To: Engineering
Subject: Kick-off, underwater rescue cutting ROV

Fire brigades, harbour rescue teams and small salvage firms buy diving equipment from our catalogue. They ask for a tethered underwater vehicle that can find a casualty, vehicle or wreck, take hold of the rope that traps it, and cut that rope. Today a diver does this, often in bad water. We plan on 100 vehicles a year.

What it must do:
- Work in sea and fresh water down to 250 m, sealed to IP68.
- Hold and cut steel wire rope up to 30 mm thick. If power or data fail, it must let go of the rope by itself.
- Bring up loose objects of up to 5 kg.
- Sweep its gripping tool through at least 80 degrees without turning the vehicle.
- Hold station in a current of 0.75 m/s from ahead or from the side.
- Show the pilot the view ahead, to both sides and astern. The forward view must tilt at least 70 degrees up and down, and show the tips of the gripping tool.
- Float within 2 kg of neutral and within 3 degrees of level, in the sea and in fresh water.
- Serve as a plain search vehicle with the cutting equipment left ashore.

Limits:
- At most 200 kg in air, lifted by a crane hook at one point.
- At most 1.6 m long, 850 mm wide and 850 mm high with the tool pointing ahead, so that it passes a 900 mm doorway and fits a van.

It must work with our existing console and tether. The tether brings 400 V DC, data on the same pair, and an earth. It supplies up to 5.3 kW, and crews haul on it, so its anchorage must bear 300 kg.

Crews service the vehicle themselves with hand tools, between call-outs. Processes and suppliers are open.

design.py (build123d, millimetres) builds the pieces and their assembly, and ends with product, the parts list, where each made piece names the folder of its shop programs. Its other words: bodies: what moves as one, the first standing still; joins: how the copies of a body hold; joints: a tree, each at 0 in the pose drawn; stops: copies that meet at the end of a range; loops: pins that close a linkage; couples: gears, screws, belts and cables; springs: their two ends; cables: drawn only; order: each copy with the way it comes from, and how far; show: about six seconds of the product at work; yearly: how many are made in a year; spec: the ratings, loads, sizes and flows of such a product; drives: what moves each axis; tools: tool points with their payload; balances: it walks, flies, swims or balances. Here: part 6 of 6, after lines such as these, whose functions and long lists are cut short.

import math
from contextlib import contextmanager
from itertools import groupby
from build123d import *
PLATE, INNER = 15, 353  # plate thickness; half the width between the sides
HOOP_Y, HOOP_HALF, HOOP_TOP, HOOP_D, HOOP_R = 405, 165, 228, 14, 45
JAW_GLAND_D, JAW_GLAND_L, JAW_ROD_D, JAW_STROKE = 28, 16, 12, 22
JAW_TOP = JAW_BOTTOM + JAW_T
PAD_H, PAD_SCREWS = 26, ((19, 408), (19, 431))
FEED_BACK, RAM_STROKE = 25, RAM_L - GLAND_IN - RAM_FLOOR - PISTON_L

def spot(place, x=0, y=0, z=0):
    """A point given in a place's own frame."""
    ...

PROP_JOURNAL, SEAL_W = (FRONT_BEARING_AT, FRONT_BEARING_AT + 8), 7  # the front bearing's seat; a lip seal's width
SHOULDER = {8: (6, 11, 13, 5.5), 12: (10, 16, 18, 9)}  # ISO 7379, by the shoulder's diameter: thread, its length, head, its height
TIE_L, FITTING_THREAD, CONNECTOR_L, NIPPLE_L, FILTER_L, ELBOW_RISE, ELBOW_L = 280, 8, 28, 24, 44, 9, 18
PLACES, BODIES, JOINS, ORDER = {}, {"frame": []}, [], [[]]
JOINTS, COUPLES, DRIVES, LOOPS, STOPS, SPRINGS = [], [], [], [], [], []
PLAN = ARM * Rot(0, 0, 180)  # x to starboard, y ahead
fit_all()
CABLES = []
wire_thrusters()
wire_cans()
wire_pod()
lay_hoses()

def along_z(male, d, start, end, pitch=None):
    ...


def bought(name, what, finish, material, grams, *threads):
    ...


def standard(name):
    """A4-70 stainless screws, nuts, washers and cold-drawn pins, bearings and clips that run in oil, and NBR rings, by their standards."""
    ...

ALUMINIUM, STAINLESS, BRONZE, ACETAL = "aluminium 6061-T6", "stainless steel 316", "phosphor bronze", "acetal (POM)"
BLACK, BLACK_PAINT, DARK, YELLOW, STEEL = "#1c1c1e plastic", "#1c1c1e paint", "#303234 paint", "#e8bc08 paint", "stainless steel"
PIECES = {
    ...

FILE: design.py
    **bought("Video encoder", "four-channel video encoder, 12 V 4 W", BLACK, "ABS", 80),
    **bought("Sensor magnet", "diametrically magnetised disc magnet 6 x 3, samarium cobalt", "steel", "steel C45", 0.7),
    "Tie rod": {"bought": f"ROD M10x{TIE_L}", "finish": STEEL, "material": STAINLESS},
    "Hoop nut": {"bought": f"ISO4032 M{HOOP_D}", "finish": STEEL, "material": STAINLESS},
    "Socket nut": {"bought": "ISO4035 M20x1.5", "finish": STEEL, "material": STAINLESS},
}
for name in ("Thruster band", "Can band", "Circlip", "Snap ring", "Guide ring", "Bearing wave washer", "Reducer wave washer"):
    PIECES[name]["flexible"] = True
for name in PLACES:
    size = name.rsplit(" ", 1)[-1]
    if name.startswith("Lip seal"):
        PIECES.update(bought(name, f"lip seal {size}x{SEAL_W} with excluder lip", "black rubber", "rubber NBR", 3))
    elif name.startswith("Shoulder screw"):
        d, long, *_ = SHOULDER[int(size.split("x")[0])]
        PIECES.update(bought(name, f"shoulder screw ISO 7379 {size}, M{d}, A4-70", STEEL, STAINLESS, {6: 22, 10: 70}[d], along_z(True, d, 0, -long)))
    elif name not in PIECES:
        PIECES[name] = standard(name)

PROPELLERS = [j["name"] for j in JOINTS if j["name"].endswith("propeller")]


def swimming(turns):
    return {name: 360 * turns for name in PROPELLERS}


product = {
    "name": "Underwater rescue cutting ROV",
    "yearly": 100,
    "pieces": PIECES,
    "bodies": BODIES,
    "joins": JOINS,
    "joints": JOINTS,
    "stops": STOPS,
    "loops": LOOPS,
    "couples": COUPLES,
    "springs": SPRINGS,
    "drives": DRIVES,
    "tools": [{"on": "Starboard pad-1", "at": spot(PLAN, 0, 425, JAW_TOP + PAD_H / 2), "payload_kg": 5}],
    "balances": True,
    "cables": CABLES,
    "order": ORDER[0],
    "show": [{"move": {**swimming(3), "camera tilt": 45, "swing cylinder": 25, "jaws": -JAW_STROKE, "feed": -FEED_BACK, "pump": 720}, "seconds": 1.5},
             {"move": {**swimming(6), "camera tilt": 25, "swing cylinder": -21, "pump": 1440}, "seconds": 1.5},
             {"move": {**swimming(7), "jaws": -7, "disc": 360, "pump": 1800}, "seconds": 0.8},
             {"move": {**swimming(9), "feed": 19, "disc": 2520, "pump": 2880}, "seconds": 1.7, "steady": True},
             {"move": {**swimming(12), "camera tilt": -40, "swing cylinder": 0, "jaws": -JAW_STROKE, "feed": 0, "disc": 2880, "pump": 3600}, "seconds": 1.3}],
    # The tether's anchorage bears 300 kg, the handle the whole vehicle, and the cylinders the relief valve's pressure.
    "spec": {"grams": 200000, "size": [None, 2 * (INNER + PLATE), None], "volts": 400, "watts": 5300, "ip": 68,
             "loads": [{"on": "Tether socket-1", "newtons": 2950, "way": [0, 1, 0]}, {"on": "Lifting handle-1", "newtons": 1960, "way": [0, 0, 1]},
                       *[{"in": name, "bar": 120} for name in ("Ram barrel-2", "Jaw barrel-1")]]},
}
